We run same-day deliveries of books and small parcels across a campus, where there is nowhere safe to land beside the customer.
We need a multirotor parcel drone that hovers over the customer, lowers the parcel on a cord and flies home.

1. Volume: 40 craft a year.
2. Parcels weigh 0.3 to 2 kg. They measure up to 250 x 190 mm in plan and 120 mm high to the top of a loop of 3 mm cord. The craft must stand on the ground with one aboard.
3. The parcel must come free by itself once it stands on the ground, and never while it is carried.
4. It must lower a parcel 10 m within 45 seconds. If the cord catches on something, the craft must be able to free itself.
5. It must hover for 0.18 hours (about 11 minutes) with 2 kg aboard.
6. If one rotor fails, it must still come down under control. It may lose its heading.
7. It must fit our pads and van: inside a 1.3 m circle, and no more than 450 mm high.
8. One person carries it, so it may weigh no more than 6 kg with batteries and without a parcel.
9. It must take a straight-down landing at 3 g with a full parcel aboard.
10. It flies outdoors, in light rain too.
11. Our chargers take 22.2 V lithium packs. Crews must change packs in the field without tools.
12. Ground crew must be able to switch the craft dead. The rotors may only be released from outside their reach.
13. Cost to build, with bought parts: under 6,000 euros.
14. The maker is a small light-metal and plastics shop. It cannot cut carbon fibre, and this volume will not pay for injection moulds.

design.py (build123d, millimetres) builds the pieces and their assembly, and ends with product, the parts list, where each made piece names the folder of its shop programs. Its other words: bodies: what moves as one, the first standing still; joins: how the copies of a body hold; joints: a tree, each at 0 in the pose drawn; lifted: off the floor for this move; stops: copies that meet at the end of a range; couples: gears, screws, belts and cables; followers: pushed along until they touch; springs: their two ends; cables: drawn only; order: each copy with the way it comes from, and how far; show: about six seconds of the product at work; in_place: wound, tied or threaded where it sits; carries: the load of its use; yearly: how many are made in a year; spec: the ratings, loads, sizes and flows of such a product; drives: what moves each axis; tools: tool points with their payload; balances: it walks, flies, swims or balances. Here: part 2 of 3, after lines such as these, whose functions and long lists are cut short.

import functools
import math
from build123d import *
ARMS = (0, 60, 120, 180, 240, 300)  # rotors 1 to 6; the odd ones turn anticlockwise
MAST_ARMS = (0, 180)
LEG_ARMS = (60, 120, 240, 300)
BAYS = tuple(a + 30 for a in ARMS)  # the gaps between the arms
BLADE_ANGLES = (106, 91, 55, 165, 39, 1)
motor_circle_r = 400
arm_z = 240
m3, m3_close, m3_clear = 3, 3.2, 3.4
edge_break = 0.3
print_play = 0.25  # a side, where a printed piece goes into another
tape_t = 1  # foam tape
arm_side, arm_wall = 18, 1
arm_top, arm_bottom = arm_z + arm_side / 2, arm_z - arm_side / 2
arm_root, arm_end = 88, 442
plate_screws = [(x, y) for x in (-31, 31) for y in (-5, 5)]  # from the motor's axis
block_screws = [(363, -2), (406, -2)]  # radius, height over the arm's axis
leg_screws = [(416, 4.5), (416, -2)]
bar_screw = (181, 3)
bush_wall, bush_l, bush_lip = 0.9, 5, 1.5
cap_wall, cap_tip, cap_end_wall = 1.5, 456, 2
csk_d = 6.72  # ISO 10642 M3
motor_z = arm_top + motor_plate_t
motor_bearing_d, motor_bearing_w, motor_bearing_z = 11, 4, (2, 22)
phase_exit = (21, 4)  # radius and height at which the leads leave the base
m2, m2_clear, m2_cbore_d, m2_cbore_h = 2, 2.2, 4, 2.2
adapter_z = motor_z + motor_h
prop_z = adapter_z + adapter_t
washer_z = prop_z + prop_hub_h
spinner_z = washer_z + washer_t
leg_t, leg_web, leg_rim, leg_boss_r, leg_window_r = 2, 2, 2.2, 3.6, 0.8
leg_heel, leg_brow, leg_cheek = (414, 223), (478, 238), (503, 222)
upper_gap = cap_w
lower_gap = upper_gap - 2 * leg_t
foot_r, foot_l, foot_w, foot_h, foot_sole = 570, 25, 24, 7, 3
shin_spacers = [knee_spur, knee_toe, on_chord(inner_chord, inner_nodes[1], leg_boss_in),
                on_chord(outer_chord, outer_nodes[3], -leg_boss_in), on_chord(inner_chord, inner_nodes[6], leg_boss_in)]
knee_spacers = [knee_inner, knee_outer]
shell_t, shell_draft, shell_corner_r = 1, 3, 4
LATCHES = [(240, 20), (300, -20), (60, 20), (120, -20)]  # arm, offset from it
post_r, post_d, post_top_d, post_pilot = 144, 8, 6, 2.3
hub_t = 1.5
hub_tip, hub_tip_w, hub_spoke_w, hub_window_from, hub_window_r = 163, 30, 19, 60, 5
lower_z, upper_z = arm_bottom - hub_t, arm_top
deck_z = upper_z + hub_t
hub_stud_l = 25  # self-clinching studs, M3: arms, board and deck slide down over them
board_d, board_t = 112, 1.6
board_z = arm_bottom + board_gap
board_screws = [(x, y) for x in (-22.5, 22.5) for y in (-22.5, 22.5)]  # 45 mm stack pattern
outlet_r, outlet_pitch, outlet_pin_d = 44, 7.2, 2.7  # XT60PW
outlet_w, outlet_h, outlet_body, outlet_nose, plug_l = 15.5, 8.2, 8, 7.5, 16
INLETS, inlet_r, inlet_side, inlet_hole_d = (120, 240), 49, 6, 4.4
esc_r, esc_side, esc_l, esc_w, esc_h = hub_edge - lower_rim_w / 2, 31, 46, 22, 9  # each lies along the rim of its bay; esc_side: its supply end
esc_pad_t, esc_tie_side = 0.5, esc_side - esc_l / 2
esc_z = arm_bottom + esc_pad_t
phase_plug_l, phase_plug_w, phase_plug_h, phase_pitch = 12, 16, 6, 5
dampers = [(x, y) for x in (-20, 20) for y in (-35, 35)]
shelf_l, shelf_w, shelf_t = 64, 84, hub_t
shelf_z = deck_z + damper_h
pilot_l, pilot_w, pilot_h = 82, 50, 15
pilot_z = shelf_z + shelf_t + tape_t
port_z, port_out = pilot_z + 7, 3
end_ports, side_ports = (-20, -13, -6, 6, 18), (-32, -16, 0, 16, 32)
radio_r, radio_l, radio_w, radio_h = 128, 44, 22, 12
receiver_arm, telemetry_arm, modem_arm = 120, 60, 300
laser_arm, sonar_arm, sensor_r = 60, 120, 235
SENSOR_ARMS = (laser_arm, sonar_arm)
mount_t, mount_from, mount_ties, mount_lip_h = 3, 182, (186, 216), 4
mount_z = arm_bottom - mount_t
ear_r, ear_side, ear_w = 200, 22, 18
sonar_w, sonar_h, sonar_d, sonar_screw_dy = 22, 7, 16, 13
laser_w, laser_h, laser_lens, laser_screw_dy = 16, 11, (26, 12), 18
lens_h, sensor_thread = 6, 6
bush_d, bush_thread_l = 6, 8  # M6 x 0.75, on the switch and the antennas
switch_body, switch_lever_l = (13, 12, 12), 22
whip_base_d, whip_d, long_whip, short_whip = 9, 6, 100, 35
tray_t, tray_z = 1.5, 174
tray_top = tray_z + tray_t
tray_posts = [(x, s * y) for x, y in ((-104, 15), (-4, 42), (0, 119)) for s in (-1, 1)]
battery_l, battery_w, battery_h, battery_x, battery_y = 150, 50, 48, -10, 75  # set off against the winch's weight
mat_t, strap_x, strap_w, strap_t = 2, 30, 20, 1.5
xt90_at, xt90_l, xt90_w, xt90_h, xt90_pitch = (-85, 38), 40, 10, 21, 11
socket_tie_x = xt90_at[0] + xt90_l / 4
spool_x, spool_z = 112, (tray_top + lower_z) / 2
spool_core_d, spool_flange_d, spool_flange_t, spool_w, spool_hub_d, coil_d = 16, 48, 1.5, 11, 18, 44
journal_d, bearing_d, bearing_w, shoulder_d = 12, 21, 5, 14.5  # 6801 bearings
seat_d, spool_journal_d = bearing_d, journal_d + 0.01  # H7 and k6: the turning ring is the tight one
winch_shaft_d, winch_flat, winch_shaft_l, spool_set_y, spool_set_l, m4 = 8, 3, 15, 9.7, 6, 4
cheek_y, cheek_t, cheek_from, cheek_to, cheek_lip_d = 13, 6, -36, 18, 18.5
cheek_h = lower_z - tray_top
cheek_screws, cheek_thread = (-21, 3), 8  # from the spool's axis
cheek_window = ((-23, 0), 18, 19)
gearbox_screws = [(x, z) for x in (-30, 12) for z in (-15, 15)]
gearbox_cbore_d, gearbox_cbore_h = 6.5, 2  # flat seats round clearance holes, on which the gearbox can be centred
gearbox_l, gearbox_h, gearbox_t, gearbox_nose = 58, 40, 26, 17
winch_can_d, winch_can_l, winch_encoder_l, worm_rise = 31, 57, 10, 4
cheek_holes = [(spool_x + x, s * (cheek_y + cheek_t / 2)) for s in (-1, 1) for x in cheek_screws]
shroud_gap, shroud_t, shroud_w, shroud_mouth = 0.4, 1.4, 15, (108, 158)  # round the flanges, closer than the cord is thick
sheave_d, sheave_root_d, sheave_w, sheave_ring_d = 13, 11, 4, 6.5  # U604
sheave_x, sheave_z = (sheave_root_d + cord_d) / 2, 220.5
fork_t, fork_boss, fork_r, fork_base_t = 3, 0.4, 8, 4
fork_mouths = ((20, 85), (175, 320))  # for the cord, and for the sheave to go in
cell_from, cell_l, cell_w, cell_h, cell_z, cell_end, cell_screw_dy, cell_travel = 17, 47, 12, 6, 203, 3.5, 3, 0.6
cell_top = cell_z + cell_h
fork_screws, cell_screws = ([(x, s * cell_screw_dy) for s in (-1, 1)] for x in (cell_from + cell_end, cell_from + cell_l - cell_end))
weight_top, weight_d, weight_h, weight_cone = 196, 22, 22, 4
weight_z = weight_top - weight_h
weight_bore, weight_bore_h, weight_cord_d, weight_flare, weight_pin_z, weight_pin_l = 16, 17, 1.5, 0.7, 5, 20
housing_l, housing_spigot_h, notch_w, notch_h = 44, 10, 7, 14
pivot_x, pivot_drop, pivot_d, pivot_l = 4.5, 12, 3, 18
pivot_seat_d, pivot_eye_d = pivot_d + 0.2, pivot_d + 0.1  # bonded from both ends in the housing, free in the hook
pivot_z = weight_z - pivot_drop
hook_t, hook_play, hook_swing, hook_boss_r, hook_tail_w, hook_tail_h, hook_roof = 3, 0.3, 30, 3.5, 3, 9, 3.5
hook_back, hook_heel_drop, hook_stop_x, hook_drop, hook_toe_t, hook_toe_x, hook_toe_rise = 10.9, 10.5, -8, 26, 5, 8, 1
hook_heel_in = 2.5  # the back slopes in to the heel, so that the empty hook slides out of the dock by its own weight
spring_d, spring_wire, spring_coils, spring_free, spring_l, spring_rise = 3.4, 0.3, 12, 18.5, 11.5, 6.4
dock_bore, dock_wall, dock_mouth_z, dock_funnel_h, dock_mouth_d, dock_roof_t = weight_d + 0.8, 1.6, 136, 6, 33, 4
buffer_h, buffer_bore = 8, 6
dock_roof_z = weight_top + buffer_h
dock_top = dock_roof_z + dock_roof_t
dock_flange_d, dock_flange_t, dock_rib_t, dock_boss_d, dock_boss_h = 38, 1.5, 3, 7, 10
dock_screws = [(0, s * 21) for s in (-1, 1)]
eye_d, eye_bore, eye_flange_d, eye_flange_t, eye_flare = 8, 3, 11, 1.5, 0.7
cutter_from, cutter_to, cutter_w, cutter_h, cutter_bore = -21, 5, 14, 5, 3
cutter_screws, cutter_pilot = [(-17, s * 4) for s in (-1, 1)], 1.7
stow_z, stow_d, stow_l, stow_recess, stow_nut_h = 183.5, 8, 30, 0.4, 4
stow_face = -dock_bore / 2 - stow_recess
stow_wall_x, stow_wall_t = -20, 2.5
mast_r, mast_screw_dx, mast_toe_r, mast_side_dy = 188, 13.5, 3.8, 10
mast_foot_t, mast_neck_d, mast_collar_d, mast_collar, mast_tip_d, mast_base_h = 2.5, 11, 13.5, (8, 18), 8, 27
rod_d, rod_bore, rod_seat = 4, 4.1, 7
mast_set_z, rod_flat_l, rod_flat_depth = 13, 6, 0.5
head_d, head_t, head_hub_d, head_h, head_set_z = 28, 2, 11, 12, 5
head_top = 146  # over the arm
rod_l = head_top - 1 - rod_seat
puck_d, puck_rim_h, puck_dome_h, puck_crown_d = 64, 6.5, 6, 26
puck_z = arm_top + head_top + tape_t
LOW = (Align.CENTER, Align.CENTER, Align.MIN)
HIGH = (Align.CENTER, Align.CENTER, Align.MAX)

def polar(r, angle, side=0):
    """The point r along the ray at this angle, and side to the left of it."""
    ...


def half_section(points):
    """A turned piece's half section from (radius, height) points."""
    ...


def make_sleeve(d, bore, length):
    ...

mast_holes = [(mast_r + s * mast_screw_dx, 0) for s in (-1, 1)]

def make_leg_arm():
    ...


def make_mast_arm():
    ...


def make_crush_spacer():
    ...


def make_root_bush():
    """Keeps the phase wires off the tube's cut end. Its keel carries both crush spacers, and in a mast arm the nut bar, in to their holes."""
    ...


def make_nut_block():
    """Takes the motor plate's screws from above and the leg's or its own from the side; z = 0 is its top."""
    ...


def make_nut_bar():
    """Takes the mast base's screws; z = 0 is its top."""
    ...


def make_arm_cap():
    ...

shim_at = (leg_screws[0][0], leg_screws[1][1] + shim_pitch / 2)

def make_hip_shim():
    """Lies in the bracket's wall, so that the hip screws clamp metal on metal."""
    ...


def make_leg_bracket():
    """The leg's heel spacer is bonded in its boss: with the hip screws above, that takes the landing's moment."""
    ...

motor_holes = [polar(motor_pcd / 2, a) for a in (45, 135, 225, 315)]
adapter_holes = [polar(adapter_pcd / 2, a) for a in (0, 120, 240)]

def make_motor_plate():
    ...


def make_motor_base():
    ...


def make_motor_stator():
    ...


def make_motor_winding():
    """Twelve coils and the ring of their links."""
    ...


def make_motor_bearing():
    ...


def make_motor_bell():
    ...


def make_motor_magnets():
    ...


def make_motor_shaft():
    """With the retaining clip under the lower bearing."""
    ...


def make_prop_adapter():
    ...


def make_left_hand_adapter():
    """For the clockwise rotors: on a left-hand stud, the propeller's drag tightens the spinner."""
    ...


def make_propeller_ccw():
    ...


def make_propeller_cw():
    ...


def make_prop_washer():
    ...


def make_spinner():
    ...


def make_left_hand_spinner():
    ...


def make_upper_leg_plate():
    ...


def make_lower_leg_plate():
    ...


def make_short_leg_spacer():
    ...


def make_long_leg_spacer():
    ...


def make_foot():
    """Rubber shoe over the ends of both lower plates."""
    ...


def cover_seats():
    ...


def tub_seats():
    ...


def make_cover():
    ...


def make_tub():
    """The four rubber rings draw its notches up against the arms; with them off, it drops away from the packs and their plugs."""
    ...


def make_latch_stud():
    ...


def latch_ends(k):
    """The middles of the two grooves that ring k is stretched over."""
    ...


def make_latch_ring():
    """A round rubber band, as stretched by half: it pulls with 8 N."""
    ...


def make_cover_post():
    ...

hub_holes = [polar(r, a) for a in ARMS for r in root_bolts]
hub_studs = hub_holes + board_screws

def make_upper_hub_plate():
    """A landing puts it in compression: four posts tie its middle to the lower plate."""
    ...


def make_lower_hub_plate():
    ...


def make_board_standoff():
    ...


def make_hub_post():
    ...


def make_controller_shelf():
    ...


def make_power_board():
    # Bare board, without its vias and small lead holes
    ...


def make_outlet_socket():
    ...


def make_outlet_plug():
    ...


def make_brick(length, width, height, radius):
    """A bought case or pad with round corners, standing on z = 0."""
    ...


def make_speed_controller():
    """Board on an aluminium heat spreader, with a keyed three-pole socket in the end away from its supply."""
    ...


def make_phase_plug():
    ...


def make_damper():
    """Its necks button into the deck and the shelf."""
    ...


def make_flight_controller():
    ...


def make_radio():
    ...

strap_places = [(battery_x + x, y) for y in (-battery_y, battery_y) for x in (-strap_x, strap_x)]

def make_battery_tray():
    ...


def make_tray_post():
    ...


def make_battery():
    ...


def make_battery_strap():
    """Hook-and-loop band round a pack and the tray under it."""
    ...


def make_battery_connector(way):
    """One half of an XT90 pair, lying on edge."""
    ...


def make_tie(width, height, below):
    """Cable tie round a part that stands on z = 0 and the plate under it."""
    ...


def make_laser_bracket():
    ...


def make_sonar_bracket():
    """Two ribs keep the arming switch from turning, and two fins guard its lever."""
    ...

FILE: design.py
def make_range_sensor(width, height, screw_dy, lens):
    """Sealed case that hangs under z = 0."""
    with BuildPart() as sensor:
        with BuildSketch():
            RectangleRounded(width, 2 * screw_dy + 7, 3)
        extrude(amount=-height)
        extrude(lens, amount=-height - lens_h)
        with Locations((0, -screw_dy), (0, screw_dy)):
            Hole(m3 / 2, sensor_thread)
    return sensor.part


def make_sonar():
    with BuildSketch() as mouth:
        Circle(sonar_d / 2)
    return make_range_sensor(sonar_w, sonar_h, sonar_screw_dy, mouth.sketch)


def make_laser_rangefinder():
    with BuildSketch() as lens:
        SlotOverall(*laser_lens, rotation=90)
    return make_range_sensor(laser_w, laser_h, laser_screw_dy, lens.sketch)


def make_arming_switch():
    """Potted toggle whose sleeve must be pulled before it throws; its body bears on z = 0."""
    with BuildPart() as switch:
        revolve(half_section([(0, 0), (bush_d / 2, 0), (bush_d / 2, bush_thread_l), (1.4, bush_thread_l), (1.4, 10), (2, 10), (2.5, switch_lever_l - 1), (0, switch_lever_l)]), Axis.Z)
        Box(*switch_body, align=HIGH)
    return switch.part


def make_antenna(length):
    """Sleeve dipole that hangs under z = 0; its coax leaves the top of the threaded bush."""
    with BuildPart() as antenna:
        revolve(half_section([(0, bush_thread_l), (bush_d / 2, bush_thread_l), (bush_d / 2, 0), (whip_base_d / 2, 0), (whip_base_d / 2, -10), (whip_d / 2, -16),
                              (whip_d / 2, 1.5 - length), (whip_d / 2 - 1.5, -length), (0, -length)]), Axis.Z)
    return antenna.part


# ================================================================ winch
def make_winch_cheek():
    """z = 0 is the face toward the spool; the origin lies on the spool's axis."""
    with BuildPart() as cheek:
        with BuildSketch():
            with Locations(((cheek_from + cheek_to) / 2, 0)):
                Rectangle(cheek_to - cheek_from, cheek_h)
            chamfer(vertices(), 7)
            Circle(cheek_lip_d / 2, mode=Mode.SUBTRACT)
            with Locations(cheek_window[0]):
                RectangleRounded(*cheek_window[1:], 5, mode=Mode.SUBTRACT)
        extrude(amount=-cheek_t)
        revolve(half_section([(0, 0), (seat_d / 2 + edge_break, 0), (seat_d / 2, -edge_break), (seat_d / 2, -bearing_w), (0, -bearing_w)]), Axis.Z, mode=Mode.SUBTRACT)
        with Locations(*gearbox_screws):
            CounterBoreHole(m3_clear / 2, gearbox_cbore_d / 2, gearbox_cbore_h)
        with Locations(*[Location((x, s * cheek_h / 2, -cheek_t / 2), (-90 * s, 0, 0)) for s in (-1, 1) for x in cheek_screws]):
            Hole(m3 / 2, cheek_thread)
            Hole(2.5 / 2, cheek_thread + 2)
    return cheek.part


spool_end = cheek_y + bearing_w
spool_flange_y = spool_w / 2 + spool_flange_t
spool_journal = [(shoulder_d / 2, cheek_y), (spool_journal_d / 2, cheek_y), (spool_journal_d / 2, spool_end - 0.5), (spool_journal_d / 2 - 0.5, spool_end)]
spool_flange = [(spool_core_d / 2, spool_w / 2), (spool_flange_d / 2, spool_w / 2), (spool_flange_d / 2, spool_flange_y)]
spool_hub = [(spool_hub_d / 2, spool_flange_y), (spool_hub_d / 2, cheek_y - 0.5), (shoulder_d / 2, cheek_y - 0.5)]
spool_bore = winch_shaft_d + 0.05
spool_tail_y, spool_tail_d = -3.5, 1.5  # the cord's end is only tucked in here, under nine dead turns: paid out to the end, it pulls free


def make_spool():
    """The set screw sits in a hub beside the drum, where a key reaches it."""
    far_side = [(r, -z) for r, z in [*spool_flange, (shoulder_d / 2, spool_flange_y), *spool_journal]]
    with BuildPart() as spool:
        revolve(half_section([(spool_bore / 2, -spool_end), *far_side[::-1], *spool_flange, *spool_hub, *spool_journal, (spool_bore / 2, spool_end)]), Axis.Z)
        for y, d in ((spool_set_y, m4), (spool_tail_y, spool_tail_d)):
            with Locations(Location((0, 0, y), (0, 90, 0))):
                Cylinder(d / 2, spool_hub_d / 2, align=LOW, mode=Mode.SUBTRACT)
    return spool.part


def make_ring(d, bore, width):
    with BuildPart() as ring:
        Cylinder(d / 2, width, align=LOW)
        Cylinder(bore / 2, width, align=LOW, mode=Mode.SUBTRACT)
    return ring.part


def make_winch_gearbox():
    """Worm gearbox, motor and encoder; z = 0 is the mounting face, and the shaft points to -z."""
    back = gearbox_nose - gearbox_l
    with BuildPart() as gearbox:
        with BuildSketch():
            with Locations((gearbox_nose - gearbox_l / 2, 0)):
                RectangleRounded(gearbox_l, gearbox_h, 3)
        extrude(amount=gearbox_t)
        for d, length in ((winch_can_d, winch_can_l), (winch_can_d - 5, winch_can_l + winch_encoder_l)):
            with BuildSketch(Plane.YZ.offset(back)):
                with Locations((-worm_rise, gearbox_t / 2)):
                    Circle(d / 2)
            extrude(amount=-length)
        Cylinder(winch_shaft_d / 2 + 0.02, gearbox_t - 4, align=LOW, mode=Mode.SUBTRACT)
        with Locations(*gearbox_screws):
            Cylinder(m3 / 2, 8, align=LOW, mode=Mode.SUBTRACT)
        with Locations((0, 0, 8)):
            Cylinder(12.2, 8.1, align=LOW, mode=Mode.SUBTRACT)
    return gearbox.part


def make_winch_shaft():
    """Output shaft with its flat, and the worm wheel inside the gearbox."""
    with BuildPart() as shaft:
        r = winch_shaft_d / 2
        revolve(half_section([(0, -winch_shaft_l), (r - 0.5, -winch_shaft_l), (r, 0.5 - winch_shaft_l), (r, 8.05), (12, 8.05), (12, 16.05), (r, 16.05), (r, gearbox_t - 4.1), (0, gearbox_t - 4.1)]), Axis.Z)
        with Locations((winch_flat + 1, 0, -2)):
            Box(2, winch_shaft_d, winch_shaft_l, align=HIGH, mode=Mode.SUBTRACT)
    return shaft.part


def sector(radius, start, end):
    """A wedge from the origin that covers the circle of this radius between two angles."""
    return [(0, 0), *[polar(2 * radius, start + k * (end - start) / 2) for k in range(3)]]


def make_sheave_outer():
    r, groove, half = sheave_d / 2, sheave_root_d / 2, sheave_w / 2
    with BuildPart() as sheave:
        revolve(half_section([(sheave_ring_d / 2 + 0.05, -half), (r, -half), (r, 0.5 - half), (groove, -0.4), (groove, 0.4), (r, half - 0.5), (r, half), (sheave_ring_d / 2 + 0.05, half)]), Axis.Z)
    return sheave.part


fork_w = sheave_w + 2 * fork_boss + 2 * fork_t


def make_sheave_fork():
    """Stands on the load cell's free end; a keeper over the sheave holds a slack cord in its groove."""
    axle, low, back = (sheave_x, sheave_z), sheave_z - sheave_d / 2, cell_from + 0.5
    keeper_r = sheave_d / 2 + shroud_gap
    with BuildPart() as fork:
        with BuildSketch(Plane.XZ):
            with Locations(axle):
                Circle(fork_r)
            with Locations((sheave_x, low)):
                Rectangle(2 * fork_r, fork_r, align=(Align.CENTER, Align.MAX), mode=Mode.SUBTRACT)
            Polygon((sheave_x, low), (sheave_x + fork_r, cell_top), (back, cell_top), (back, sheave_z + 2), (sheave_x, sheave_z + fork_r - 1), align=None)
        extrude(amount=fork_w / 2, both=True)
        with BuildSketch(Plane.XZ):
            with Locations(axle):
                Circle(keeper_r)
                for mouth in fork_mouths:
                    Polygon(*sector(sheave_d, *mouth), align=None)
        extrude(amount=sheave_w / 2 + fork_boss, both=True, mode=Mode.SUBTRACT)
        with Locations(*[Location((sheave_x, s * sheave_w / 2, sheave_z), (-90 * s, 0, 0)) for s in (-1, 1)]):
            Cylinder(sheave_ring_d / 2 - 0.1, fork_boss, align=LOW)
        with Locations(Location((sheave_x, 0, sheave_z), (90, 0, 0))):
            Hole(m4 / 2 + 0.15)
        with Locations((cell_from + cell_end, 0, cell_top)):
            Box(2 * cell_end + 1, cell_w + 1, fork_base_t, align=LOW)
        with Locations(*[(x, y, cell_top) for x, y in fork_screws]):
            Cylinder(m3_clear / 2, fork_base_t, align=LOW, mode=Mode.SUBTRACT)
    return fork.part


def make_load_cell():
    with BuildPart() as cell:
        with Locations((cell_from + cell_l / 2, 0, cell_z + cell_h / 2)):
            Box(cell_l, cell_w, cell_h)
        with BuildSketch(Plane.XZ):
            with Locations((cell_from + cell_l / 2, cell_z + cell_h / 2)):
                SlotOverall(18, 3.5)
        extrude(amount=cell_w, both=True, mode=Mode.SUBTRACT)
        with Locations(*[(x, y, cell_z) for x, y in fork_screws + cell_screws]):
            Hole(m3 / 2)
    return cell.part


# ================================================================ hook and dock
def make_dock():
    """The bore that takes the stowed hook, whatever way it has turned, and folds and bars it; a rib runs on under the load cell to the shroud round the drum."""
    bore, outer, mouth, throat_z = dock_bore / 2, dock_bore / 2 + dock_wall, dock_mouth_d / 2, dock_mouth_z + dock_funnel_h
    shroud_r, pier_x, wall_back = spool_flange_d / 2 + shroud_gap, cell_screws[0][0], stow_wall_x - stow_wall_t
    with BuildPart() as dock:
        with BuildSketch(Plane.XZ):  # rib; its top is the load cell's overload stop
            Polygon((0, tray_top), (spool_x, tray_top), (spool_x, cell_z - cell_travel), (0, cell_z - cell_travel), align=None)
            with Locations((35, 189), (77, 189)):
                RectangleRounded(16, 16, 5, mode=Mode.SUBTRACT)
        extrude(amount=dock_rib_t / 2, both=True)
        with BuildSketch(Plane.XZ):  # shroud
            with Locations((spool_x, spool_z)):
                Circle(shroud_r + shroud_t)
                Polygon(*sector(shroud_r, *shroud_mouth), align=None, mode=Mode.SUBTRACT)
        extrude(amount=shroud_w / 2, both=True)
        with Locations(Location((spool_x, 0, spool_z), (90, 0, 0))):
            Hole(shroud_r)
        with Locations((pier_x, 0, tray_top)):  # pier under the load cell's fixed end
            Box(2 * cell_end + 3, cell_w + 1, cell_z - tray_top, align=LOW)
        with BuildSketch(Plane.XZ):  # wall for the stow switch, shelf for the cutter
            Polygon((wall_back, tray_top), (stow_wall_x, tray_top), (stow_wall_x, dock_top - 8), (0, dock_top - 8), (0, dock_top), (wall_back, dock_top), align=None)
        extrude(amount=cutter_w / 2, both=True)
        revolve(half_section([(0, dock_mouth_z), (mouth, dock_mouth_z), (mouth, dock_mouth_z + 1), (outer, throat_z + 1), (outer, tray_z - 3), (mouth, tray_z), (mouth, tray_top),
                              (dock_flange_d / 2, tray_top), (dock_flange_d / 2, tray_top + 0.4), (outer, tray_top + dock_flange_t), (outer, dock_top), (0, dock_top)]), Axis.Z)
        with BuildSketch(Plane.XY.offset(tray_top)):
            SlotCenterToCenter(2 * dock_screws[1][1], dock_boss_d, rotation=90)
        extrude(amount=dock_boss_h)
        revolve(half_section([(0, dock_mouth_z), (mouth - 1.5, dock_mouth_z), (bore, throat_z), (bore, dock_roof_z), (eye_d / 2 + 0.15, dock_roof_z), (eye_d / 2 + 0.15, dock_top - eye_flange_t),
                              (eye_flange_d / 2 + print_play, dock_top - eye_flange_t), (eye_flange_d / 2 + print_play, dock_top), (0, dock_top)]), Axis.Z, mode=Mode.SUBTRACT)
        with Locations(Location((0, 0, stow_z), (0, -90, 0))):
            Cylinder(stow_d / 2 + print_play, stow_l, align=LOW, mode=Mode.SUBTRACT)
        for places, z, d, depth in ((dock_screws, tray_top, post_pilot, dock_boss_h), (cell_screws, tray_top, m3_clear, cell_z - tray_top), (cutter_screws, dock_top - 8, cutter_pilot, 8)):
            with Locations(*[(x, y, z) for x, y in places]):
                Cylinder(d / 2, depth, align=LOW, mode=Mode.SUBTRACT)
    return dock.part


eye_profile = [(eye_d / 2 - edge_break, 0), (eye_d / 2, edge_break), (eye_d / 2, dock_roof_t - eye_flange_t), (eye_flange_d / 2, dock_roof_t - eye_flange_t), (eye_flange_d / 2, dock_roof_t)]


def make_cord_eye():
    """Lies in the dock's roof, under the cutter."""
    r = eye_bore / 2
    with BuildPart() as eye:
        revolve(half_section([(r, eye_flare), (r + eye_flare, 0), *eye_profile, (r + eye_flare, dock_roof_t), (r, dock_roof_t - eye_flare)]), Axis.Z)
    return eye.part


def make_line_cutter():
    """Ceramic block with a nichrome coil in the cord's hole."""
    with BuildPart() as cutter:
        with BuildSketch():
            with Locations(((cutter_from + cutter_to) / 2, 0)):
                RectangleRounded(cutter_to - cutter_from, cutter_w, 2)
            Circle(cutter_bore / 2, mode=Mode.SUBTRACT)
            with Locations(*cutter_screws):
                Circle(1.2, mode=Mode.SUBTRACT)
        extrude(amount=cutter_h)
    return cutter.part


def make_stow_switch():
    """Threaded barrel; its face is z = 0."""
    with BuildPart() as switch:
        Cylinder(stow_d / 2, stow_l, align=LOW)
    return switch.part


weight_profile = [(weight_d / 2 - edge_break, 0), (weight_d / 2, edge_break), (weight_d / 2, weight_h - weight_cone), (weight_d / 2 - weight_cone, weight_h)]


def make_hook_weight():
    """The cord's knot lies in the bore, above the housing's spigot."""
    r = weight_cord_d / 2
    with BuildPart() as weight:
        revolve(half_section([(weight_bore / 2, 0), *weight_profile, (r + weight_flare, weight_h), (r, weight_h - weight_flare), (r, weight_bore_h + weight_flare),
                              (r + weight_flare, weight_bore_h), (weight_bore / 2, weight_bore_h)]), Axis.Z)
        with Locations(Location((0, 0, weight_pin_z), (90, 0, 0))):
            Hole(m3 / 2)
    return weight.part


tail_x = pivot_x - hook_tail_w / 2


def make_hook_housing():
    """The parcel's loop lies in the notch, shut in by the hook's toe; as the toe draws back, the notch's wall strips the loop off it."""
    r, spigot_r, half = weight_d / 2, weight_bore / 2 - print_play, notch_w / 2
    roof, tail_roof = hook_roof - pivot_drop, hook_tail_h + 0.5 - pivot_drop
    with BuildPart() as housing:
        revolve(half_section([(0, -housing_l), (r - 2, -housing_l), (r, 4 - housing_l), (r, 0), (spigot_r, 0), (spigot_r, housing_spigot_h - 0.5), (spigot_r - 0.5, housing_spigot_h), (0, housing_spigot_h)]), Axis.Z)
        with BuildSketch(Plane.XZ):  # slit for the hook
            Polygon((-r, -housing_l), (r, -housing_l), (r, tail_roof), (tail_x, tail_roof), (tail_x, roof), (-r, roof), align=None)
        extrude(amount=hook_t / 2 + hook_play, both=True, mode=Mode.SUBTRACT)
        with BuildSketch(Plane.XZ):  # notch, with a lead-in
            with Locations((0, -housing_l)):
                SlotOverall(2 * notch_h, notch_w, rotation=90)
                Polygon((-half - 1.5, 0), (half + 1.5, 0), (half, 2), (-half, 2), align=None)
        extrude(amount=r, both=True, mode=Mode.SUBTRACT)
        with Locations(Location((tail_x - spring_l, 0, spring_rise - pivot_drop), (0, 90, 0))):
            Cylinder(spring_d / 2 + 0.2, weight_d, align=LOW, mode=Mode.SUBTRACT)
        with Locations(Location((pivot_x, 0, -pivot_drop), (90, 0, 0))):
            Hole(pivot_seat_d / 2)
        with Locations(Location((0, 0, weight_pin_z), (90, 0, 0))):
            Hole(m3 / 2 + 0.15)
    return housing.part


def make_hook():
    """Drawn about its pivot. The load hangs behind the pivot and holds it shut; once the parcel stands, the spring on the tail swings it open.
    The dock folds it by the heel on its back, and its bore then bars it."""
    back, shank, seat, toe, tail = -hook_back - pivot_x, -notch_w / 2 - 0.5 - pivot_x, -pivot_x, hook_toe_x - pivot_x, hook_tail_w / 2
    swing, sole = math.radians(hook_swing), -hook_drop - hook_toe_t
    shoulder = (hook_roof + hook_stop_x * math.sin(swing)) / math.cos(swing)  # meets the slit's roof when open
    with BuildPart() as hook:
        with BuildSketch():
            Polygon((tail, hook_tail_h), (-tail, hook_tail_h), (-tail, 2), (hook_stop_x, shoulder), (back + hook_heel_in, -hook_heel_drop), (back, sole + 5), (back + 5, sole), (toe - 3, sole),
                    (toe, sole + 3), (toe, hook_toe_rise - hook_drop), (seat, -hook_drop), (shank, hook_toe_rise - hook_drop), (shank, -13), (tail, -2), align=None)
            fillet([v for v in vertices() if v.Y < -10], 1.5)
            Circle(hook_boss_r)
            Circle(pivot_eye_d / 2, mode=Mode.SUBTRACT)
        extrude(amount=hook_t / 2, both=True)
    return hook.part


def make_hook_spring():
    return make_ring(spring_d, spring_d - 2 * spring_wire, spring_l)


# ================================================================ masts
mast_column = [(mast_neck_d / 2, mast_foot_t), (mast_neck_d / 2, mast_collar[0] - 2), (mast_collar_d / 2, mast_collar[0] - 2), (mast_collar_d / 2, mast_collar[1]), (mast_tip_d / 2, mast_base_h)]


def mast_foot_outline():
    with BuildSketch() as outline:
        SlotCenterToCenter(2 * mast_screw_dx, 2 * mast_toe_r)
        SlotCenterToCenter(2 * mast_side_dy, 2 * mast_toe_r, rotation=90)
        fillet([v for v in outline.vertices() if abs(v.X) < mast_toe_r + 1 and abs(v.Y) < mast_toe_r + 1], 5.5)
    return outline.sketch


def make_mast_base():
    foot = mast_foot_outline()
    with BuildPart() as base:
        extrude(foot, amount=mast_foot_t, dir=(0, 0, 1))
        revolve(half_section([(0, mast_foot_t), *mast_column, (rod_bore / 2 + edge_break, mast_base_h), (rod_bore / 2, mast_base_h - edge_break), (rod_bore / 2, rod_seat), (0, rod_seat)]), Axis.Z)
        with Locations((-mast_screw_dx, 0), (mast_screw_dx, 0)):
            Hole(m3_close / 2)
        with Locations(Location((0, 0, mast_set_z), (-90, 0, 0))):
            Cylinder(m3 / 2, mast_collar_d, align=LOW, mode=Mode.SUBTRACT)
    return base.part


rod_flats = (mast_set_z - rod_seat, head_top - head_h + head_set_z - rod_seat)


def make_mast_rod():
    """Two flats in line clock the compass to the arm."""
    with BuildPart() as rod:
        Cylinder(rod_d / 2, rod_l, align=LOW)
        with Locations(*[(0, rod_d / 2, z) for z in rod_flats]):
            Box(rod_d, 2 * rod_flat_depth, rod_flat_l, mode=Mode.SUBTRACT)
    return rod.part


head_profile = [(head_hub_d / 2 - 1, 0), (head_hub_d / 2, 1), (head_hub_d / 2, head_h - head_t - 2), (head_hub_d / 2 + 2, head_h - head_t), (head_d / 2, head_h - head_t), (head_d / 2, head_h)]


def make_mast_head():
    with BuildPart() as head:
        revolve(half_section([(rod_bore / 2, edge_break), (rod_bore / 2 + edge_break, 0), *head_profile, (0, head_h), (0, head_h - 1), (rod_bore / 2, head_h - 1)]), Axis.Z)
        with Locations(Location((0, 0, head_set_z), (-90, 0, 0))):
            Cylinder(m3 / 2, head_hub_d, align=LOW, mode=Mode.SUBTRACT)
    return head.part


def make_gps_case():
    with BuildPart() as case:
        revolve(half_section([(0, 0), (puck_d / 2 - 4, 0), (puck_d / 2, 2), (puck_d / 2, puck_rim_h), (0, puck_rim_h)]), Axis.Z)
    return case.part


def make_gps_dome():
    with BuildPart() as dome:
        with BuildSketch(Plane.XZ):
            with BuildLine():
                Polyline((puck_crown_d / 2, puck_dome_h), (0, puck_dome_h), (0, 0), (puck_d / 2 - 0.5, 0))
                RadiusArc((puck_crown_d / 2, puck_dome_h), (puck_d / 2 - 0.5, 0), 60)
            make_face()
        revolve(axis=Axis.Z)
    return dome.part


# ================================================================ standard parts
def make_screw(head, d, length, key, key_top):
    with BuildPart() as screw:
        revolve(half_section([(0, -length), (d / 2 - 0.12 * d, -length), (d / 2, 0.12 * d - length), *head]), Axis.Z)
        with BuildSketch(Plane.XY.offset(key_top)):
            RegularPolygon(key / 2, 6, major_radius=False)
        extrude(amount=-0.55 * key, mode=Mode.SUBTRACT)
    return screw.part


def make_cap_screw(d, length):  # ISO 4762
    r, key = {2: (1.9, 1.5), 3: (2.75, 2.5)}[d]
    return make_screw([(d / 2, 0), (r, 0), (r, 0.9 * d), (r - 0.1 * d, d), (0, d)], d, length, key, d)


def make_button_screw(length, d=m3):  # ISO 7380
    r, height, key = {3: (2.85, 1.65, 2), 4: (3.8, 2.2, 2.5)}[d]
    return make_screw([(d / 2, 0), (r, 0), (r, 0.15 * height), (0.88 * r, 0.52 * height), (0.45 * r, height), (0, height)], d, length, key, height)


def make_sunk_screw(length):  # ISO 10642 M3
    return make_screw([(1.5, -1.86), (csk_d / 2, 0), (0, 0)], m3, length, 2, 0)


def make_set_screw(d, length):  # ISO 4026
    return make_screw([(d / 2, 0), (0, 0)], d, length, d / 2, 0)


def make_tapping_screw(d):  # pan head, 9.5 long
    with BuildPart() as screw:
        revolve(half_section([(0, -9.5), (0.1 * d, -9.5), (d / 2, 0.8 * d - 9.5), (d / 2, 0), (0.95 * d, 0), (0.95 * d, 0.48 * d), (0.62 * d, 0.83 * d), (0, 0.83 * d)]), Axis.Z)
    return screw.part


def make_pin(d, length):  # ISO 2338, and the shank of a clinch stud
    return make_sleeve(d, 0, length)


def make_nut(d, across, height, collar=0):
    with BuildPart() as nut:
        with BuildSketch():
            RegularPolygon(across / 2, 6, major_radius=False)
        extrude(amount=height)
        if collar:
            Cylinder(across / 2 - 0.2, collar, align=LOW)
        Hole(d / 2)
    return nut.part


# ================================================================ places
def on_arm(a, r=0, side=0, z=arm_z):
    return Location((*polar(r, a, side), z), (0, 0, a))


def on_rotor(k, z):
    return Location((*polar(motor_circle_r, ARMS[k]), z), (0, 0, BLADE_ANGLES[k]))


def across(a, r, z, side, way):
    """On an arm or leg, with z pointing sideways: to its left (way 1) or its right (-1)."""
    return on_arm(a, r, way * side, z) * Rot(-90 * way, 0, 0)


def leg_plate_place(a, side):
    return on_arm(a, 0, side, 0) * Rot(90, 0, 0)


def latch_place(k):
    low, high = latch_ends(k)
    along = (high - low).normalized()
    return Location(Plane((low + high) / 2, x_dir=along, z_dir=along.cross(Vector(*polar(1, LATCHES[k][0] + 90)))))


def under(x, y, z):
    return Location((x, y, z), (180, 0, 0))


def on_spool(y, way=1):
    """On the winch's axis, with z along +y (way 1) or -y."""
    return Location((spool_x, y, spool_z), (-90 * way, 0, 0))


def on_controller(a, z):
    """At the supply end of a bay's speed controller, with x along it."""
    return on_arm(a, esc_r, esc_side, z) * Rot(0, 0, -90)


def on_sheave(y, way=1):
    return Location((sheave_x, y, sheave_z), (-90 * way, 0, 0))


def on_stow(x):
    """On the stow switch's axis, with z pointing away from the dock."""
    return Location((x, 0, stow_z), (0, -90, 0)) * Rot(0, 0, 90)


ROTORS = range(len(ARMS))
SIDES = (-1, 1)
radio_arms = (receiver_arm, telemetry_arm, modem_arm)
antenna_ears = [(sonar_arm, -1), (laser_arm, 1), (laser_arm, -1)]  # of the same three radios
sensor_screws = [(a, s * dy) for a, dy in ((laser_arm, laser_screw_dy), (sonar_arm, sonar_screw_dy)) for s in SIDES]

if __name__ == "__main__":
    leg_arm, mast_arm, crush_spacer, nut_block, nut_bar = make_leg_arm(), make_mast_arm(), make_crush_spacer(), make_nut_block(), make_nut_bar()
    arm_cap, leg_bracket, hip_shim, root_bush, motor_plate = make_arm_cap(), make_leg_bracket(), make_hip_shim(), make_root_bush(), make_motor_plate()
    motor_base, motor_stator, motor_winding, motor_bearing = make_motor_base(), make_motor_stator(), make_motor_winding(), make_motor_bearing()
    motor_bell, motor_magnets, motor_shaft = make_motor_bell(), make_motor_magnets(), make_motor_shaft()
    prop_adapter, prop_washer, spinner, propeller_ccw, propeller_cw = make_prop_adapter(), make_prop_washer(), make_spinner(), make_propeller_ccw(), make_propeller_cw()
    left_hand_adapter, left_hand_spinner = make_left_hand_adapter(), make_left_hand_spinner()
    upper_leg_plate, lower_leg_plate, foot = make_upper_leg_plate(), make_lower_leg_plate(), make_foot()
    short_leg_spacer, long_leg_spacer, board_standoff, hub_post = make_short_leg_spacer(), make_long_leg_spacer(), make_board_standoff(), make_hub_post()
    latch_stud, latch_ring, cover_post, tray_post, winch_cheek = make_latch_stud(), make_latch_ring(), make_cover_post(), make_tray_post(), make_winch_cheek()
    mast_base, mast_rod, mast_head, gps_case, gps_dome = make_mast_base(), make_mast_rod(), make_mast_head(), make_gps_case(), make_gps_dome()
    outlet_socket, outlet_plug, speed_controller, phase_plug = make_outlet_socket(), make_outlet_plug(), make_speed_controller(), make_phase_plug()
    damper, radio, battery, battery_strap = make_damper(), make_radio(), make_battery(), make_battery_strap()

    battery_mat = make_brick(battery_l + 4, battery_w, mat_t, 0.5)
    battery_socket, battery_plug = make_battery_connector(-1), make_battery_connector(1)
    esc_pad, radio_pad, gps_pad = make_brick(esc_l - 4, esc_w - 2, esc_pad_t, 1), make_brick(radio_l - 4, hub_spoke_w - 1, tape_t, 1), make_brick(head_d - 2, head_d - 2, tape_t, head_d / 2 - 1.1)
    socket_tie, esc_tie, bracket_tie = make_tie(xt90_w, xt90_h, tray_t), make_tie(esc_w, esc_pad_t + esc_h, hub_t), make_tie(arm_side, mount_t, arm_side)
    plain_nut, bush_nut, stow_nut = make_nut(m3, 5.5, 2.4), make_nut(bush_d, 10, 3.2), make_nut(stow_d, 13, stow_nut_h)
    bearing_inner, bearing_outer = make_ring(14.9, journal_d, bearing_w), make_ring(bearing_d, 15, bearing_w)
    button_6, button_8, button_10, button_35 = (make_button_screw(length) for length in (6, 8, 10, 35))
    hub_stud, mast_screw, adapter_screw, post_screw, cutter_screw = make_pin(m3, hub_stud_l), make_cap_screw(m3, 10), make_cap_screw(m2, 6), make_tapping_screw(2.9), make_tapping_screw(2.2)
    motor_screw, mast_set_screw = make_sunk_screw(8), make_set_screw(m3, 3)

    assembly = Compound(children=[
        Location((0, 0, lower_z)) * make_lower_hub_plate(),  # Lower hub plate-1
        Location((0, 0, upper_z)) * make_upper_hub_plate(),  # Upper hub plate-1
        *[on_arm(a) * leg_arm for a in LEG_ARMS],  # Leg arm
        *[on_arm(a) * mast_arm for a in MAST_ARMS],  # Mast arm
        *[Location((x, y, arm_bottom + arm_wall)) * crush_spacer for x, y in hub_holes],  # Crush spacer
        *[Location((x, y, lower_z)) * hub_stud for x, y in hub_studs],  # Root bolt
        *[Location((x, y, deck_z)) * plain_nut for x, y in hub_studs],  # Root nut
        *[on_arm(a, arm_root) * root_bush for a in ARMS],  # Root bush
        *[on_arm(a, z=arm_top - arm_wall) * nut_block for a in ARMS],  # Nut block
        *[on_arm(a, z=arm_top - arm_wall) * nut_bar for a in MAST_ARMS],  # Nut bar
        *[across(a, r, arm_z + z, arm_side / 2, 1) * button_6 for a in MAST_ARMS for r, z in (*block_screws, bar_screw)],  # Block screw
        *[on_arm(a) * arm_cap for a in MAST_ARMS],  # Arm cap
        *[on_arm(a) * leg_bracket for a in LEG_ARMS],  # Leg bracket
        *[across(a, shim_at[0], arm_z + shim_at[1], arm_side / 2, s) * hip_shim for a in LEG_ARMS for s in SIDES],  # Hip shim

        *[on_arm(a, motor_circle_r, 0, arm_top) * motor_plate for a in ARMS],  # Motor plate
        *[on_arm(a, motor_circle_r + x, y, motor_z) * button_10 for a in ARMS for x, y in plate_screws],  # Plate screw
        *[on_arm(a, motor_circle_r, 0, arm_top) * under(x, y, 0) * motor_screw for a in ARMS for x, y in motor_holes],  # Motor screw
        *[on_arm(a, motor_circle_r, 0, motor_z) * motor_base for a in ARMS],  # Motor base
        *[on_arm(a, motor_circle_r, 0, motor_z) * motor_stator for a in ARMS],  # Motor stator
        *[on_arm(a, motor_circle_r, 0, motor_z) * motor_winding for a in ARMS],  # Motor winding
        *[on_arm(a, motor_circle_r, 0, motor_z + z) * motor_bearing for a in ARMS for z in motor_bearing_z],  # Motor bearing
        *[on_rotor(k, motor_z) * motor_bell for k in ROTORS],  # Motor bell
        *[on_rotor(k, motor_z) * motor_magnets for k in ROTORS],  # Motor magnets
        *[on_rotor(k, motor_z) * motor_shaft for k in ROTORS],  # Motor shaft
        *[on_rotor(k, adapter_z) * prop_adapter for k in ROTORS[0::2]],  # Prop adapter
        *[on_rotor(k, adapter_z) * left_hand_adapter for k in ROTORS[1::2]],  # Left-hand adapter
        *[on_rotor(k, prop_z - m2_cbore_h) * Pos(x, y) * adapter_screw for k in ROTORS for x, y in adapter_holes],  # Adapter screw
        *[on_rotor(k, prop_z) * propeller_ccw for k in ROTORS[0::2]],  # Propeller CCW
        *[on_rotor(k, prop_z) * propeller_cw for k in ROTORS[1::2]],  # Propeller CW
        *[on_rotor(k, washer_z) * prop_washer for k in ROTORS],  # Prop washer
        *[on_rotor(k, spinner_z) * spinner for k in ROTORS[0::2]],  # Spinner
        *[on_rotor(k, spinner_z) * left_hand_spinner for k in ROTORS[1::2]],  # Left-hand spinner

        *[leg_plate_place(a, s * (upper_gap + leg_t) / 2) * upper_leg_plate for a in LEG_ARMS for s in SIDES],  # Upper leg plate
        *[leg_plate_place(a, s * (lower_gap + leg_t) / 2) * lower_leg_plate for a in LEG_ARMS for s in SIDES],  # Lower leg plate
        *[across(a, r, z, -lower_gap / 2, 1) * short_leg_spacer for a in LEG_ARMS for r, z in shin_spacers + knee_spacers],  # Short leg spacer
        *[across(a, *leg_heel, -upper_gap / 2, 1) * long_leg_spacer for a in LEG_ARMS],  # Long leg spacer
        *[across(a, r, z, lower_gap / 2 + leg_t, s) * button_8 for a in LEG_ARMS for s in SIDES for r, z in shin_spacers],  # Shin screw
        *[across(a, r, z, upper_gap / 2 + leg_t, s) * button_10 for a in LEG_ARMS for s in SIDES for r, z in knee_spacers],  # Knee screw
        *[across(a, *leg_heel, upper_gap / 2 + leg_t, s) * button_10 for a in LEG_ARMS for s in SIDES],  # Heel screw
        *[across(a, r, arm_z + z, upper_gap / 2 + leg_t, s) * button_10 for a in LEG_ARMS for s in SIDES for r, z in leg_screws],  # Hip screw
        *[on_arm(a, foot_r, 0, 0) * foot for a in LEG_ARMS],  # Foot

        *[on_arm(a, mast_r, 0, arm_top) * mast_base for a in MAST_ARMS],  # Mast base
        *[on_arm(a, r, 0, arm_top + mast_foot_t) * mast_screw for a in MAST_ARMS for r, _ in mast_holes],  # Mast screw
        *[on_arm(a, mast_r, 0, arm_top + rod_seat) * mast_rod for a in MAST_ARMS],  # Mast rod
        *[on_arm(a, mast_r, 0, arm_top + head_top - head_h) * mast_head for a in MAST_ARMS],  # Mast head
        *[across(a, mast_r, arm_top + z, rod_d / 2 - rod_flat_depth + 3, 1) * mast_set_screw for a in MAST_ARMS for z in (mast_set_z, head_top - head_h + head_set_z)],  # Mast set screw
        *[on_arm(a, mast_r, 0, arm_top + head_top) * gps_pad for a in MAST_ARMS],  # GPS pad
        *[on_arm(a, mast_r, 0, puck_z) * gps_case for a in MAST_ARMS],  # GPS case
        *[on_arm(a, mast_r, 0, puck_z + puck_rim_h) * gps_dome for a in MAST_ARMS],  # GPS dome

        Location((0, 0, board_z)) * make_power_board(),  # Power board-1
        *[Location((x, y, arm_bottom)) * board_standoff for x, y in board_screws],  # Board standoff
        *[Location((x, y, board_z + board_t)) * hub_post for x, y in board_screws],  # Hub post
        *[on_arm(a, outlet_r, 0, board_z + board_t) * outlet_socket for a in BAYS],  # Outlet socket
        *[on_arm(a, outlet_r, 0, board_z + board_t) * outlet_plug for a in BAYS],  # Outlet plug
        *[on_controller(a, arm_bottom) * Pos(esc_l / 2, 0) * esc_pad for a in BAYS],  # Controller pad
        *[on_controller(a, esc_z) * speed_controller for a in BAYS],  # Speed controller
        *[on_controller(a, esc_z) * phase_plug for a in BAYS],  # Phase plug
        *[on_arm(a, esc_r, esc_tie_side, arm_bottom) * esc_tie for a in BAYS],  # Controller tie

        *[Location((x, y, deck_z)) * damper for x, y in dampers],  # Damper
        Location((0, 0, shelf_z)) * make_controller_shelf(),  # Controller shelf-1
        Location((0, 0, shelf_z + shelf_t)) * make_brick(shelf_l - 4, pilot_w - 4, tape_t, 1),  # Autopilot pad-1
        Location((0, 0, pilot_z)) * make_flight_controller(),  # Flight controller-1
        *[on_arm(a, radio_r, 0, deck_z) * radio_pad for a in radio_arms],  # Radio pad
        on_arm(receiver_arm, radio_r, 0, deck_z + tape_t) * radio,  # Receiver-1
        on_arm(telemetry_arm, radio_r, 0, deck_z + tape_t) * radio,  # Telemetry radio-1
        on_arm(modem_arm, radio_r, 0, deck_z + tape_t) * radio,  # Modem-1

        on_arm(laser_arm, z=arm_bottom) * make_laser_bracket(),  # Laser bracket-1
        on_arm(sonar_arm, z=arm_bottom) * make_sonar_bracket(),  # Sonar bracket-1
        *[on_arm(a + 90, 0, -r, arm_bottom) * under(0, 0, 0) * bracket_tie for a in SENSOR_ARMS for r in mount_ties],  # Bracket tie
        on_arm(laser_arm, sensor_r, 0, mount_z) * make_laser_rangefinder(),  # Laser rangefinder-1
        on_arm(sonar_arm, sensor_r, 0, mount_z) * make_sonar(),  # Sonar-1
        *[on_arm(a, sensor_r, side, arm_bottom) * button_8 for a, side in sensor_screws],  # Sensor screw
        on_arm(sonar_arm, ear_r, ear_side, arm_bottom) * under(0, 0, 0) * make_arming_switch(),  # Arming switch-1
        on_arm(sonar_arm, ear_r, ear_side, mount_z) * under(0, 0, 0) * bush_nut,  # Arming switch nut-1
        on_arm(sonar_arm, ear_r, -ear_side, mount_z) * make_antenna(short_whip),  # Receiver antenna-1
        on_arm(laser_arm, ear_r, ear_side, mount_z) * make_antenna(long_whip),  # Telemetry antenna-1
        on_arm(laser_arm, ear_r, -ear_side, mount_z) * make_antenna(long_whip),  # Modem antenna-1
        *[on_arm(a, ear_r, s * ear_side, arm_bottom) * bush_nut for a, s in antenna_ears],  # Antenna nut

        *[on_spool(s * cheek_y, -s) * winch_cheek for s in SIDES],  # Winch cheek
        *[Location((x, y, arm_bottom)) * button_8 for x, y in cheek_holes + tray_posts],  # Hanger screw
        *[on_spool(s * cheek_y, s) * bearing_outer for s in SIDES],  # Spool bearing outer
        *[on_spool(s * cheek_y, s) * bearing_inner for s in SIDES],  # Spool bearing inner
        on_spool(-cheek_y - cheek_t, -1) * make_winch_gearbox(),  # Winch gearbox-1
        on_spool(-cheek_y - cheek_t, -1) * make_winch_shaft(),  # Winch shaft-1
        *[on_spool(-cheek_y - gearbox_cbore_h) * Pos(x, y) * button_10 for x, y in gearbox_screws],  # Gearbox screw
        on_spool(0, -1) * make_spool(),  # Spool-1
        Location((spool_x + winch_flat + spool_set_l, -spool_set_y, spool_z), (0, 90, 0)) * make_set_screw(m4, spool_set_l),  # Spool set screw-1
        on_spool(-spool_w / 2) * make_ring(coil_d, spool_core_d, spool_w),  # Cord coil-1
        Location() * make_load_cell(),  # Load cell-1
        *[under(x, y, tray_z) * button_35 for x, y in cell_screws],  # Cell screw
        Location() * make_sheave_fork(),  # Sheave fork-1
        *[Location((x, y, cell_top + fork_base_t)) * button_10 for x, y in fork_screws],  # Fork screw
        on_sheave(0) * make_sheave_outer(),  # Sheave outer-1
        on_sheave(-sheave_w / 2) * make_ring(sheave_ring_d, m4, sheave_w),  # Sheave inner-1
        on_sheave(fork_w / 2) * make_button_screw(20, m4),  # Sheave axle-1
        on_sheave(-fork_w / 2, -1) * make_nut(m4, 7, 3.2, 5),  # Sheave nut-1

        Location() * make_dock(),  # Dock-1
        *[under(x, y, tray_z) * post_screw for x, y in dock_screws],  # Dock screw
        Location((0, 0, dock_roof_z)) * make_cord_eye(),  # Cord eye-1
        Location((0, 0, dock_top)) * make_line_cutter(),  # Line cutter-1
        *[Location((x, y, dock_top + cutter_h)) * cutter_screw for x, y in cutter_screws],  # Cutter screw
        Location((0, 0, weight_top)) * make_ring(weight_d, buffer_bore, buffer_h),  # Buffer-1
        on_stow(stow_face) * make_stow_switch(),  # Stow switch-1
        *[on_stow(x) * stow_nut for x in (stow_wall_x + stow_nut_h, stow_wall_x - stow_wall_t)],  # Stow switch nut
        Location((0, 0, weight_z)) * make_hook_weight(),  # Hook weight-1
        Location((0, 0, weight_z)) * make_hook_housing(),  # Hook housing-1
        Location((0, weight_pin_l / 2, weight_z + weight_pin_z), (-90, 0, 0)) * make_set_screw(m3, weight_pin_l),  # Hook screw-1
        Location((pivot_x, 0, pivot_z), (90, 0, 0)) * make_hook(),  # Hook-1
        Location((pivot_x, pivot_l / 2, pivot_z), (90, 0, 0)) * make_pin(pivot_d, pivot_l),  # Hook pin-1
        Location((tail_x - spring_l, 0, pivot_z + spring_rise), (0, 90, 0)) * make_hook_spring(),  # Hook spring-1

        Location((0, 0, tray_z)) * make_battery_tray(),  # Battery tray-1
        *[Location((x, y, tray_top)) * tray_post for x, y in tray_posts],  # Tray post
        *[under(x, y, tray_z) * button_8 for x, y in cheek_holes + tray_posts],  # Tray screw
        *[Location((battery_x, s * battery_y, tray_top)) * battery_mat for s in SIDES],  # Battery mat
        *[Location((battery_x, s * battery_y, tray_top + mat_t)) * battery for s in SIDES],  # Battery
        *[Location((x, y, tray_top)) * battery_strap for x, y in strap_places],  # Battery strap
        *[Location((xt90_at[0], s * xt90_at[1], tray_top), (0, 0, 90)) * battery_socket for s in SIDES],  # Battery socket
        *[Location((xt90_at[0], s * xt90_at[1], tray_top), (0, 0, 90)) * battery_plug for s in SIDES],  # Battery plug
        *[Location((socket_tie_x, s * xt90_at[1], tray_top), (0, 0, 90)) * socket_tie for s in SIDES],  # Socket tie

        Location() * make_tub(),  # Tub-1
        Location() * make_cover(),  # Cover-1
        *[on_arm(a, post_r, 0, deck_z) * cover_post for a in BAYS],  # Cover post
        *[under(*polar(post_r, a), upper_z) * post_screw for a in BAYS],  # Post screw
        *[Location(seat) * latch_stud for seat in tub_seats() + cover_seats()],  # Latch stud
        *[Location(seat) * under(0, 0, -shell_t) * button_8 for seat in tub_seats() + cover_seats()],  # Latch screw
        *[latch_place(k) * latch_ring for k in range(len(LATCHES))],  # Latch ring
    ])


# ================================================================ product
UP, DOWN = [0, 0, 1], [0, 0, -1]
BLACK, RED, SILVER = "#17181b anodised aluminium", "#b3122a anodised aluminium", "aluminium"
AL, HARD_AL, BRIGHT = "aluminium 6061-T6", "aluminium 7075-T6", "stainless steel"
MOTOR = "brushless outrunner motor 3515, 450 rpm/V, 22.2 V 750 W"
GEARMOTOR = "worm gear motor 12 V 32 W, 31:1, 200 rpm, 0.6 N m, self-locking, with bronze wheel rated 2.5 N m locked and Hall encoder"  # single-start worm: 39% overall
GPS, XT60, XT90 = "GPS and compass puck 5 V 0.5 W", "XT60 connector pair, 60 A", "XT90-S anti-spark connector pair, 90 A"
ESC = "brushless speed controller 22.2 V 40 A, opto-isolated, 500 Hz, with heat spreader and 3-pole plug"
SHEAVE = "U-groove pulley bearing U604ZZ, 4 x 13 x 4"


def made(folder, material, finish, **more):
    return {"folder": folder, "material": material, "finish": finish, **more}


def bought(name, finish, grams, **more):
    return {"bought": name, "finish": finish, "grams": grams, **more}


def screw(name, finish="blackened steel"):
    return {"bought": name, "finish": finish}


def thread(d, pitch, start, end, male=False, **more):
    return {"male": male, "d": d, "pitch": pitch, "from": list(start), "to": list(end), **more}


def tape(size):
    return bought(f"double-sided foam tape pad {size}", "dark grey plastic", 0.4, material="foam")


def cable_tie(length=100):
    return bought(f"cable tie 3.6 x {length}, UV-resistant", "black plastic", 0.4, material="PA6", flexible=True)


def antenna(kind, grams):
    return bought(f"sleeve antenna {kind}, with M6 bush and coax", "black plastic", grams, threads=[thread(bush_d, 0.75, (0, 0, bush_thread_l), (0, 0, 0), True)])


def sensor_threads(dy):
    return [thread(m3, 0.5, (0, s * dy, 0), (0, s * dy, -sensor_thread)) for s in SIDES]


def names(piece, count, group=0):
    """The copies of one group, where a piece's copies come in groups of count."""
    return [f"{piece}-{group * count + n + 1}" for n in range(count)]


def one(piece, k=0):
    return f"{piece}-{k + 1}"


def put(copies, way, travel):
    return {"put": [copies] if isinstance(copies, str) else copies, "from": list(way), "travel": travel}


def first(*copies):
    return {"put": list(copies)}


def outward(a):
    return [*polar(1, a), 0]


def propeller(k):
    return one("Propeller CW" if k % 2 else "Propeller CCW", k // 2)


def adapter_copy(k):
    return one("Left-hand adapter" if k % 2 else "Prop adapter", k // 2)


def spinner_copy(k):
    return one("Left-hand spinner" if k % 2 else "Spinner", k // 2)


def arm_copy(k):
    a = ARMS[k]
    return one("Mast arm", MAST_ARMS.index(a)) if a in MAST_ARMS else one("Leg arm", LEG_ARMS.index(a))


def motor_copies(k):
    return [*[one(f"Motor {part}", k) for part in ("base", "stator", "winding", "bell", "magnets", "shaft")], *names("Motor bearing", 2, k)]


def leg_steps(n):
    left, right = outward(LEG_ARMS[n] + 90), outward(LEG_ARMS[n] - 90)
    lower, upper, shins, knees = names("Lower leg plate", 2, n), names("Upper leg plate", 2, n), len(shin_spacers), len(knee_spacers)
    spacers = names("Short leg spacer", shins + knees, n)
    return [first(upper[0]), put(lower[0], left, 20), put(spacers[shins:], left, 25), put(names("Knee screw", knees, 2 * n), right, 15),
            put(spacers[:shins], left, 25), put(names("Shin screw", shins, 2 * n), right, 15), put(lower[1], left, 20), put(names("Shin screw", shins, 2 * n + 1), left, 15),
            put(upper[1], left, 20), put(names("Knee screw", knees, 2 * n + 1), left, 15), put(one("Foot", n), DOWN, 25)]


def mast_steps(n):
    left, (low, high) = outward(MAST_ARMS[n] + 90), names("Mast set screw", 2, n)
    return [put(one("Mast base", n), UP, 20), put(names("Mast screw", 2, n), UP, 15), put(one("Mast rod", n), UP, 30), put(low, left, 10), put(one("Mast head", n), UP, 20),
            put(high, left, 10), put(one("GPS pad", n), UP, 10), put([one("GPS case", n), one("GPS dome", n)], UP, 20)]


def arm_steps(k):
    a = ARMS[k]
    carried = [first(one("Root bush", k)), put(names("Crush spacer", 2, k), UP, 10)]
    if a in MAST_ARMS:
        n = MAST_ARMS.index(a)
        carried += [put(one("Nut bar", n), UP, 10)]
        tip = [put(names("Block screw", 3, n), outward(a + 90), 12), put(one("Arm cap", n), outward(a), 20)]
    else:
        n = LEG_ARMS.index(a)
        tip = [put(one("Leg bracket", n), outward(a), 65), put(one("Long leg spacer", n), outward(a + 90), 30), put(names("Hip shim", 2, n), UP, 20)]
    return [first(arm_copy(k)), put(one("Nut block", k), outward(a), 90), {"group": f"bush {k + 1}", "steps": carried}, put(f"@bush {k + 1}", outward(a + 180), 125), *tip,
            {"group": f"motor {k + 1}", "steps": [first(one("Motor plate", k)), put(motor_copies(k), UP, 20), put(names("Motor screw", 4, k), DOWN, 12),
                                                  put(adapter_copy(k), UP, 10), put(names("Adapter screw", 3, k), UP, 12)]},
            put(f"@motor {k + 1}", UP, 20), put(names("Plate screw", 4, k), UP, 15)]


def latch_steps(start):
    seats = tub_seats() + cover_seats()
    return [step for k in range(start, start + len(LATCHES))
            for step in (put(one("Latch stud", k), seats[k].z_dir, 12), put(one("Latch screw", k), -seats[k].z_dir, 12))]


def lead(d, colour, *corners):
    """A cable through these corners, each rounded to over three diameters."""
    points = [Vector(p) for p in corners]
    ways = [(b - a).normalized() for a, b in zip(points, points[1:])]
    through = [(points[0], ways[0])]
    for corner, before, after in zip(points[1:], ways, ways[1:]):
        back = max(1, 3.05 * d * math.tan(math.radians(before.get_angle(after)) / 2))
        for point, way in ((corner - before * back, before), (corner + after * back, after)):
            if (point - through[-1][0]).dot(way) > 0.3:
                through.append((point, way))
    if (points[-1] - through[-1][0]).length > 0.3:
        through.append((points[-1], ways[-1]))
    return {"d": d, "finish": f"{colour} rubber", "through": [["frame", list(point), list(way)] for point, way in through]}


def at(a, r, side, z):
    return (*polar(r, a, side), z)


phase_d, supply_d, battery_lead_d, signal_d, sensor_d, bundle_d, coax_d = 3, 3.5, 5, 1.6, 2.5, 2.9, 1.8
floor_run = arm_bottom + arm_wall + phase_d / 2 + 0.2
exit_z, esc_mid = motor_z + phase_exit[1], esc_z + esc_h / 2
port_x, port_y = pilot_l / 2 + port_out, pilot_w / 2 + port_out
link_z, jack_z, radio_z = board_z + board_t + 2.2, board_z - 8, deck_z + tape_t + radio_h / 2
notch_lane, low_lane, high_lane = 12, arm_z, arm_z + 5  # beside the rear arms, through the tub's wide notches


def phase_lead(a, k):
    """From a controller's plug, back to the arm's root, along the tube, round in the tip's well and into the motor.
    It is drawn through the arm before its contact is latched in the plug; arm, motor and plug then change as one."""
    r, plug_end, back_lane = esc_r + (k - 1) * phase_pitch, esc_side - esc_l - phase_plug_l, 24.5
    level, lane, flat = floor_run + 3.2 * k, (5.3, 5.3, -5.3)[k], (3.2, 0, -3.2)[k]
    bore_level = floor_run + bush_wall + 0.1 + (0, 3.1, 0)[k]
    turn_r, well_r = arm_root - (11, 11, 14.5)[k], cap_tip - cap_end_wall - 2
    corner_r = (r - back_lane / 2) / math.cos(math.radians(30))
    return lead(phase_d, "black", at(a + 30, r, plug_end, esc_mid), at(a, corner_r, back_lane, level),
                at(a, turn_r, back_lane, level), at(a, turn_r, lane, bore_level), at(a, 230, lane, bore_level), at(a, 280, flat, bore_level), at(a, 330, flat, floor_run),
                at(a, well_r, flat, floor_run), at(a, well_r, flat, exit_z), at(a, motor_circle_r + phase_exit[0], flat, exit_z))


def supply_lead(a, s):
    """Its loop gives the plug room to be pulled."""
    z, start, side, r = board_z + board_t + outlet_h / 2, outlet_r + outlet_body + plug_l, s * outlet_pitch / 2, esc_r + s * outlet_pitch / 2
    bend_r, loop = 78.5 - 1.5 * s, 45.5 + 2.5 * s
    return lead(supply_d, "red" if s > 0 else "black", at(a, start, side, z), at(a, bend_r, side, z), at(a, bend_r + 37, loop, esc_mid), at(a, r, loop, esc_mid), at(a, r, esc_side, esc_mid))


def battery_leads(side, s):
    """One pole of a pack: round to its plug, and from the socket up to the board."""
    (x, y), colour = xt90_at, "red" if s > 0 else "black"
    z, pad, loop_x = tray_top + (xt90_h + s * side * xt90_pitch) / 2, polar(inlet_r, INLETS[side < 0], s * inlet_side), x - xt90_l / 2 - 16
    return [lead(battery_lead_d, colour, (battery_x - battery_l / 2, side * battery_y, z + 3), (loop_x, side * battery_y, z + 3), (loop_x, side * y, z), (x - xt90_l / 2, side * y, z)),
            lead(battery_lead_d, colour, (x + xt90_l / 2, side * y, z), (*pad, z), (*pad, board_z))]


def throttle_lead(a):
    x, y = polar(esc_r - 7, a, esc_side - 9)
    if a % 180 == 90:
        last = [(0, math.copysign(r, y), port_z) for r in (60, port_y)]
    else:
        last = [(math.copysign(r, x), end_ports[3] if y > 0 else end_ports[0], port_z) for r in (64, port_x)]
    return lead(signal_d, "white", (x, y, esc_z + esc_h), (x, y, port_z), *last)


def gps_lead(a):
    side, level = 6.5, deck_z + sensor_d / 2 + 0.15
    s = 1 if a else -1
    return lead(sensor_d, "dark grey", at(a, mast_r - 4, s * 17, puck_z), at(a, mast_r - 4, s * 17, puck_z - 14), at(a, mast_r - 1, s * 4, puck_z - 34), at(a, mast_r + 1, s * 4, arm_top + 80),
                at(a, mast_r + (10 if a else -5), s * 8, arm_top + 52), at(a, mast_r + (10 if a else -6), s * 11, arm_top + 20), at(a, mast_r - 7, s * 10, level + 2.5), at(a, mast_r - 16, s * side, level),
                at(a, 110, s * side, level), at(a, 80, s * 6, port_z), at(a, pilot_l / 2 + port_out, s * 6, port_z))


def radio_lead(a, x, y):
    return lead(sensor_d, "grey", at(a, radio_r - radio_l / 2 - port_out, 0, radio_z), at(a, 92, 0, radio_z), (x, math.copysign(48, y), port_z), (x, y, port_z))
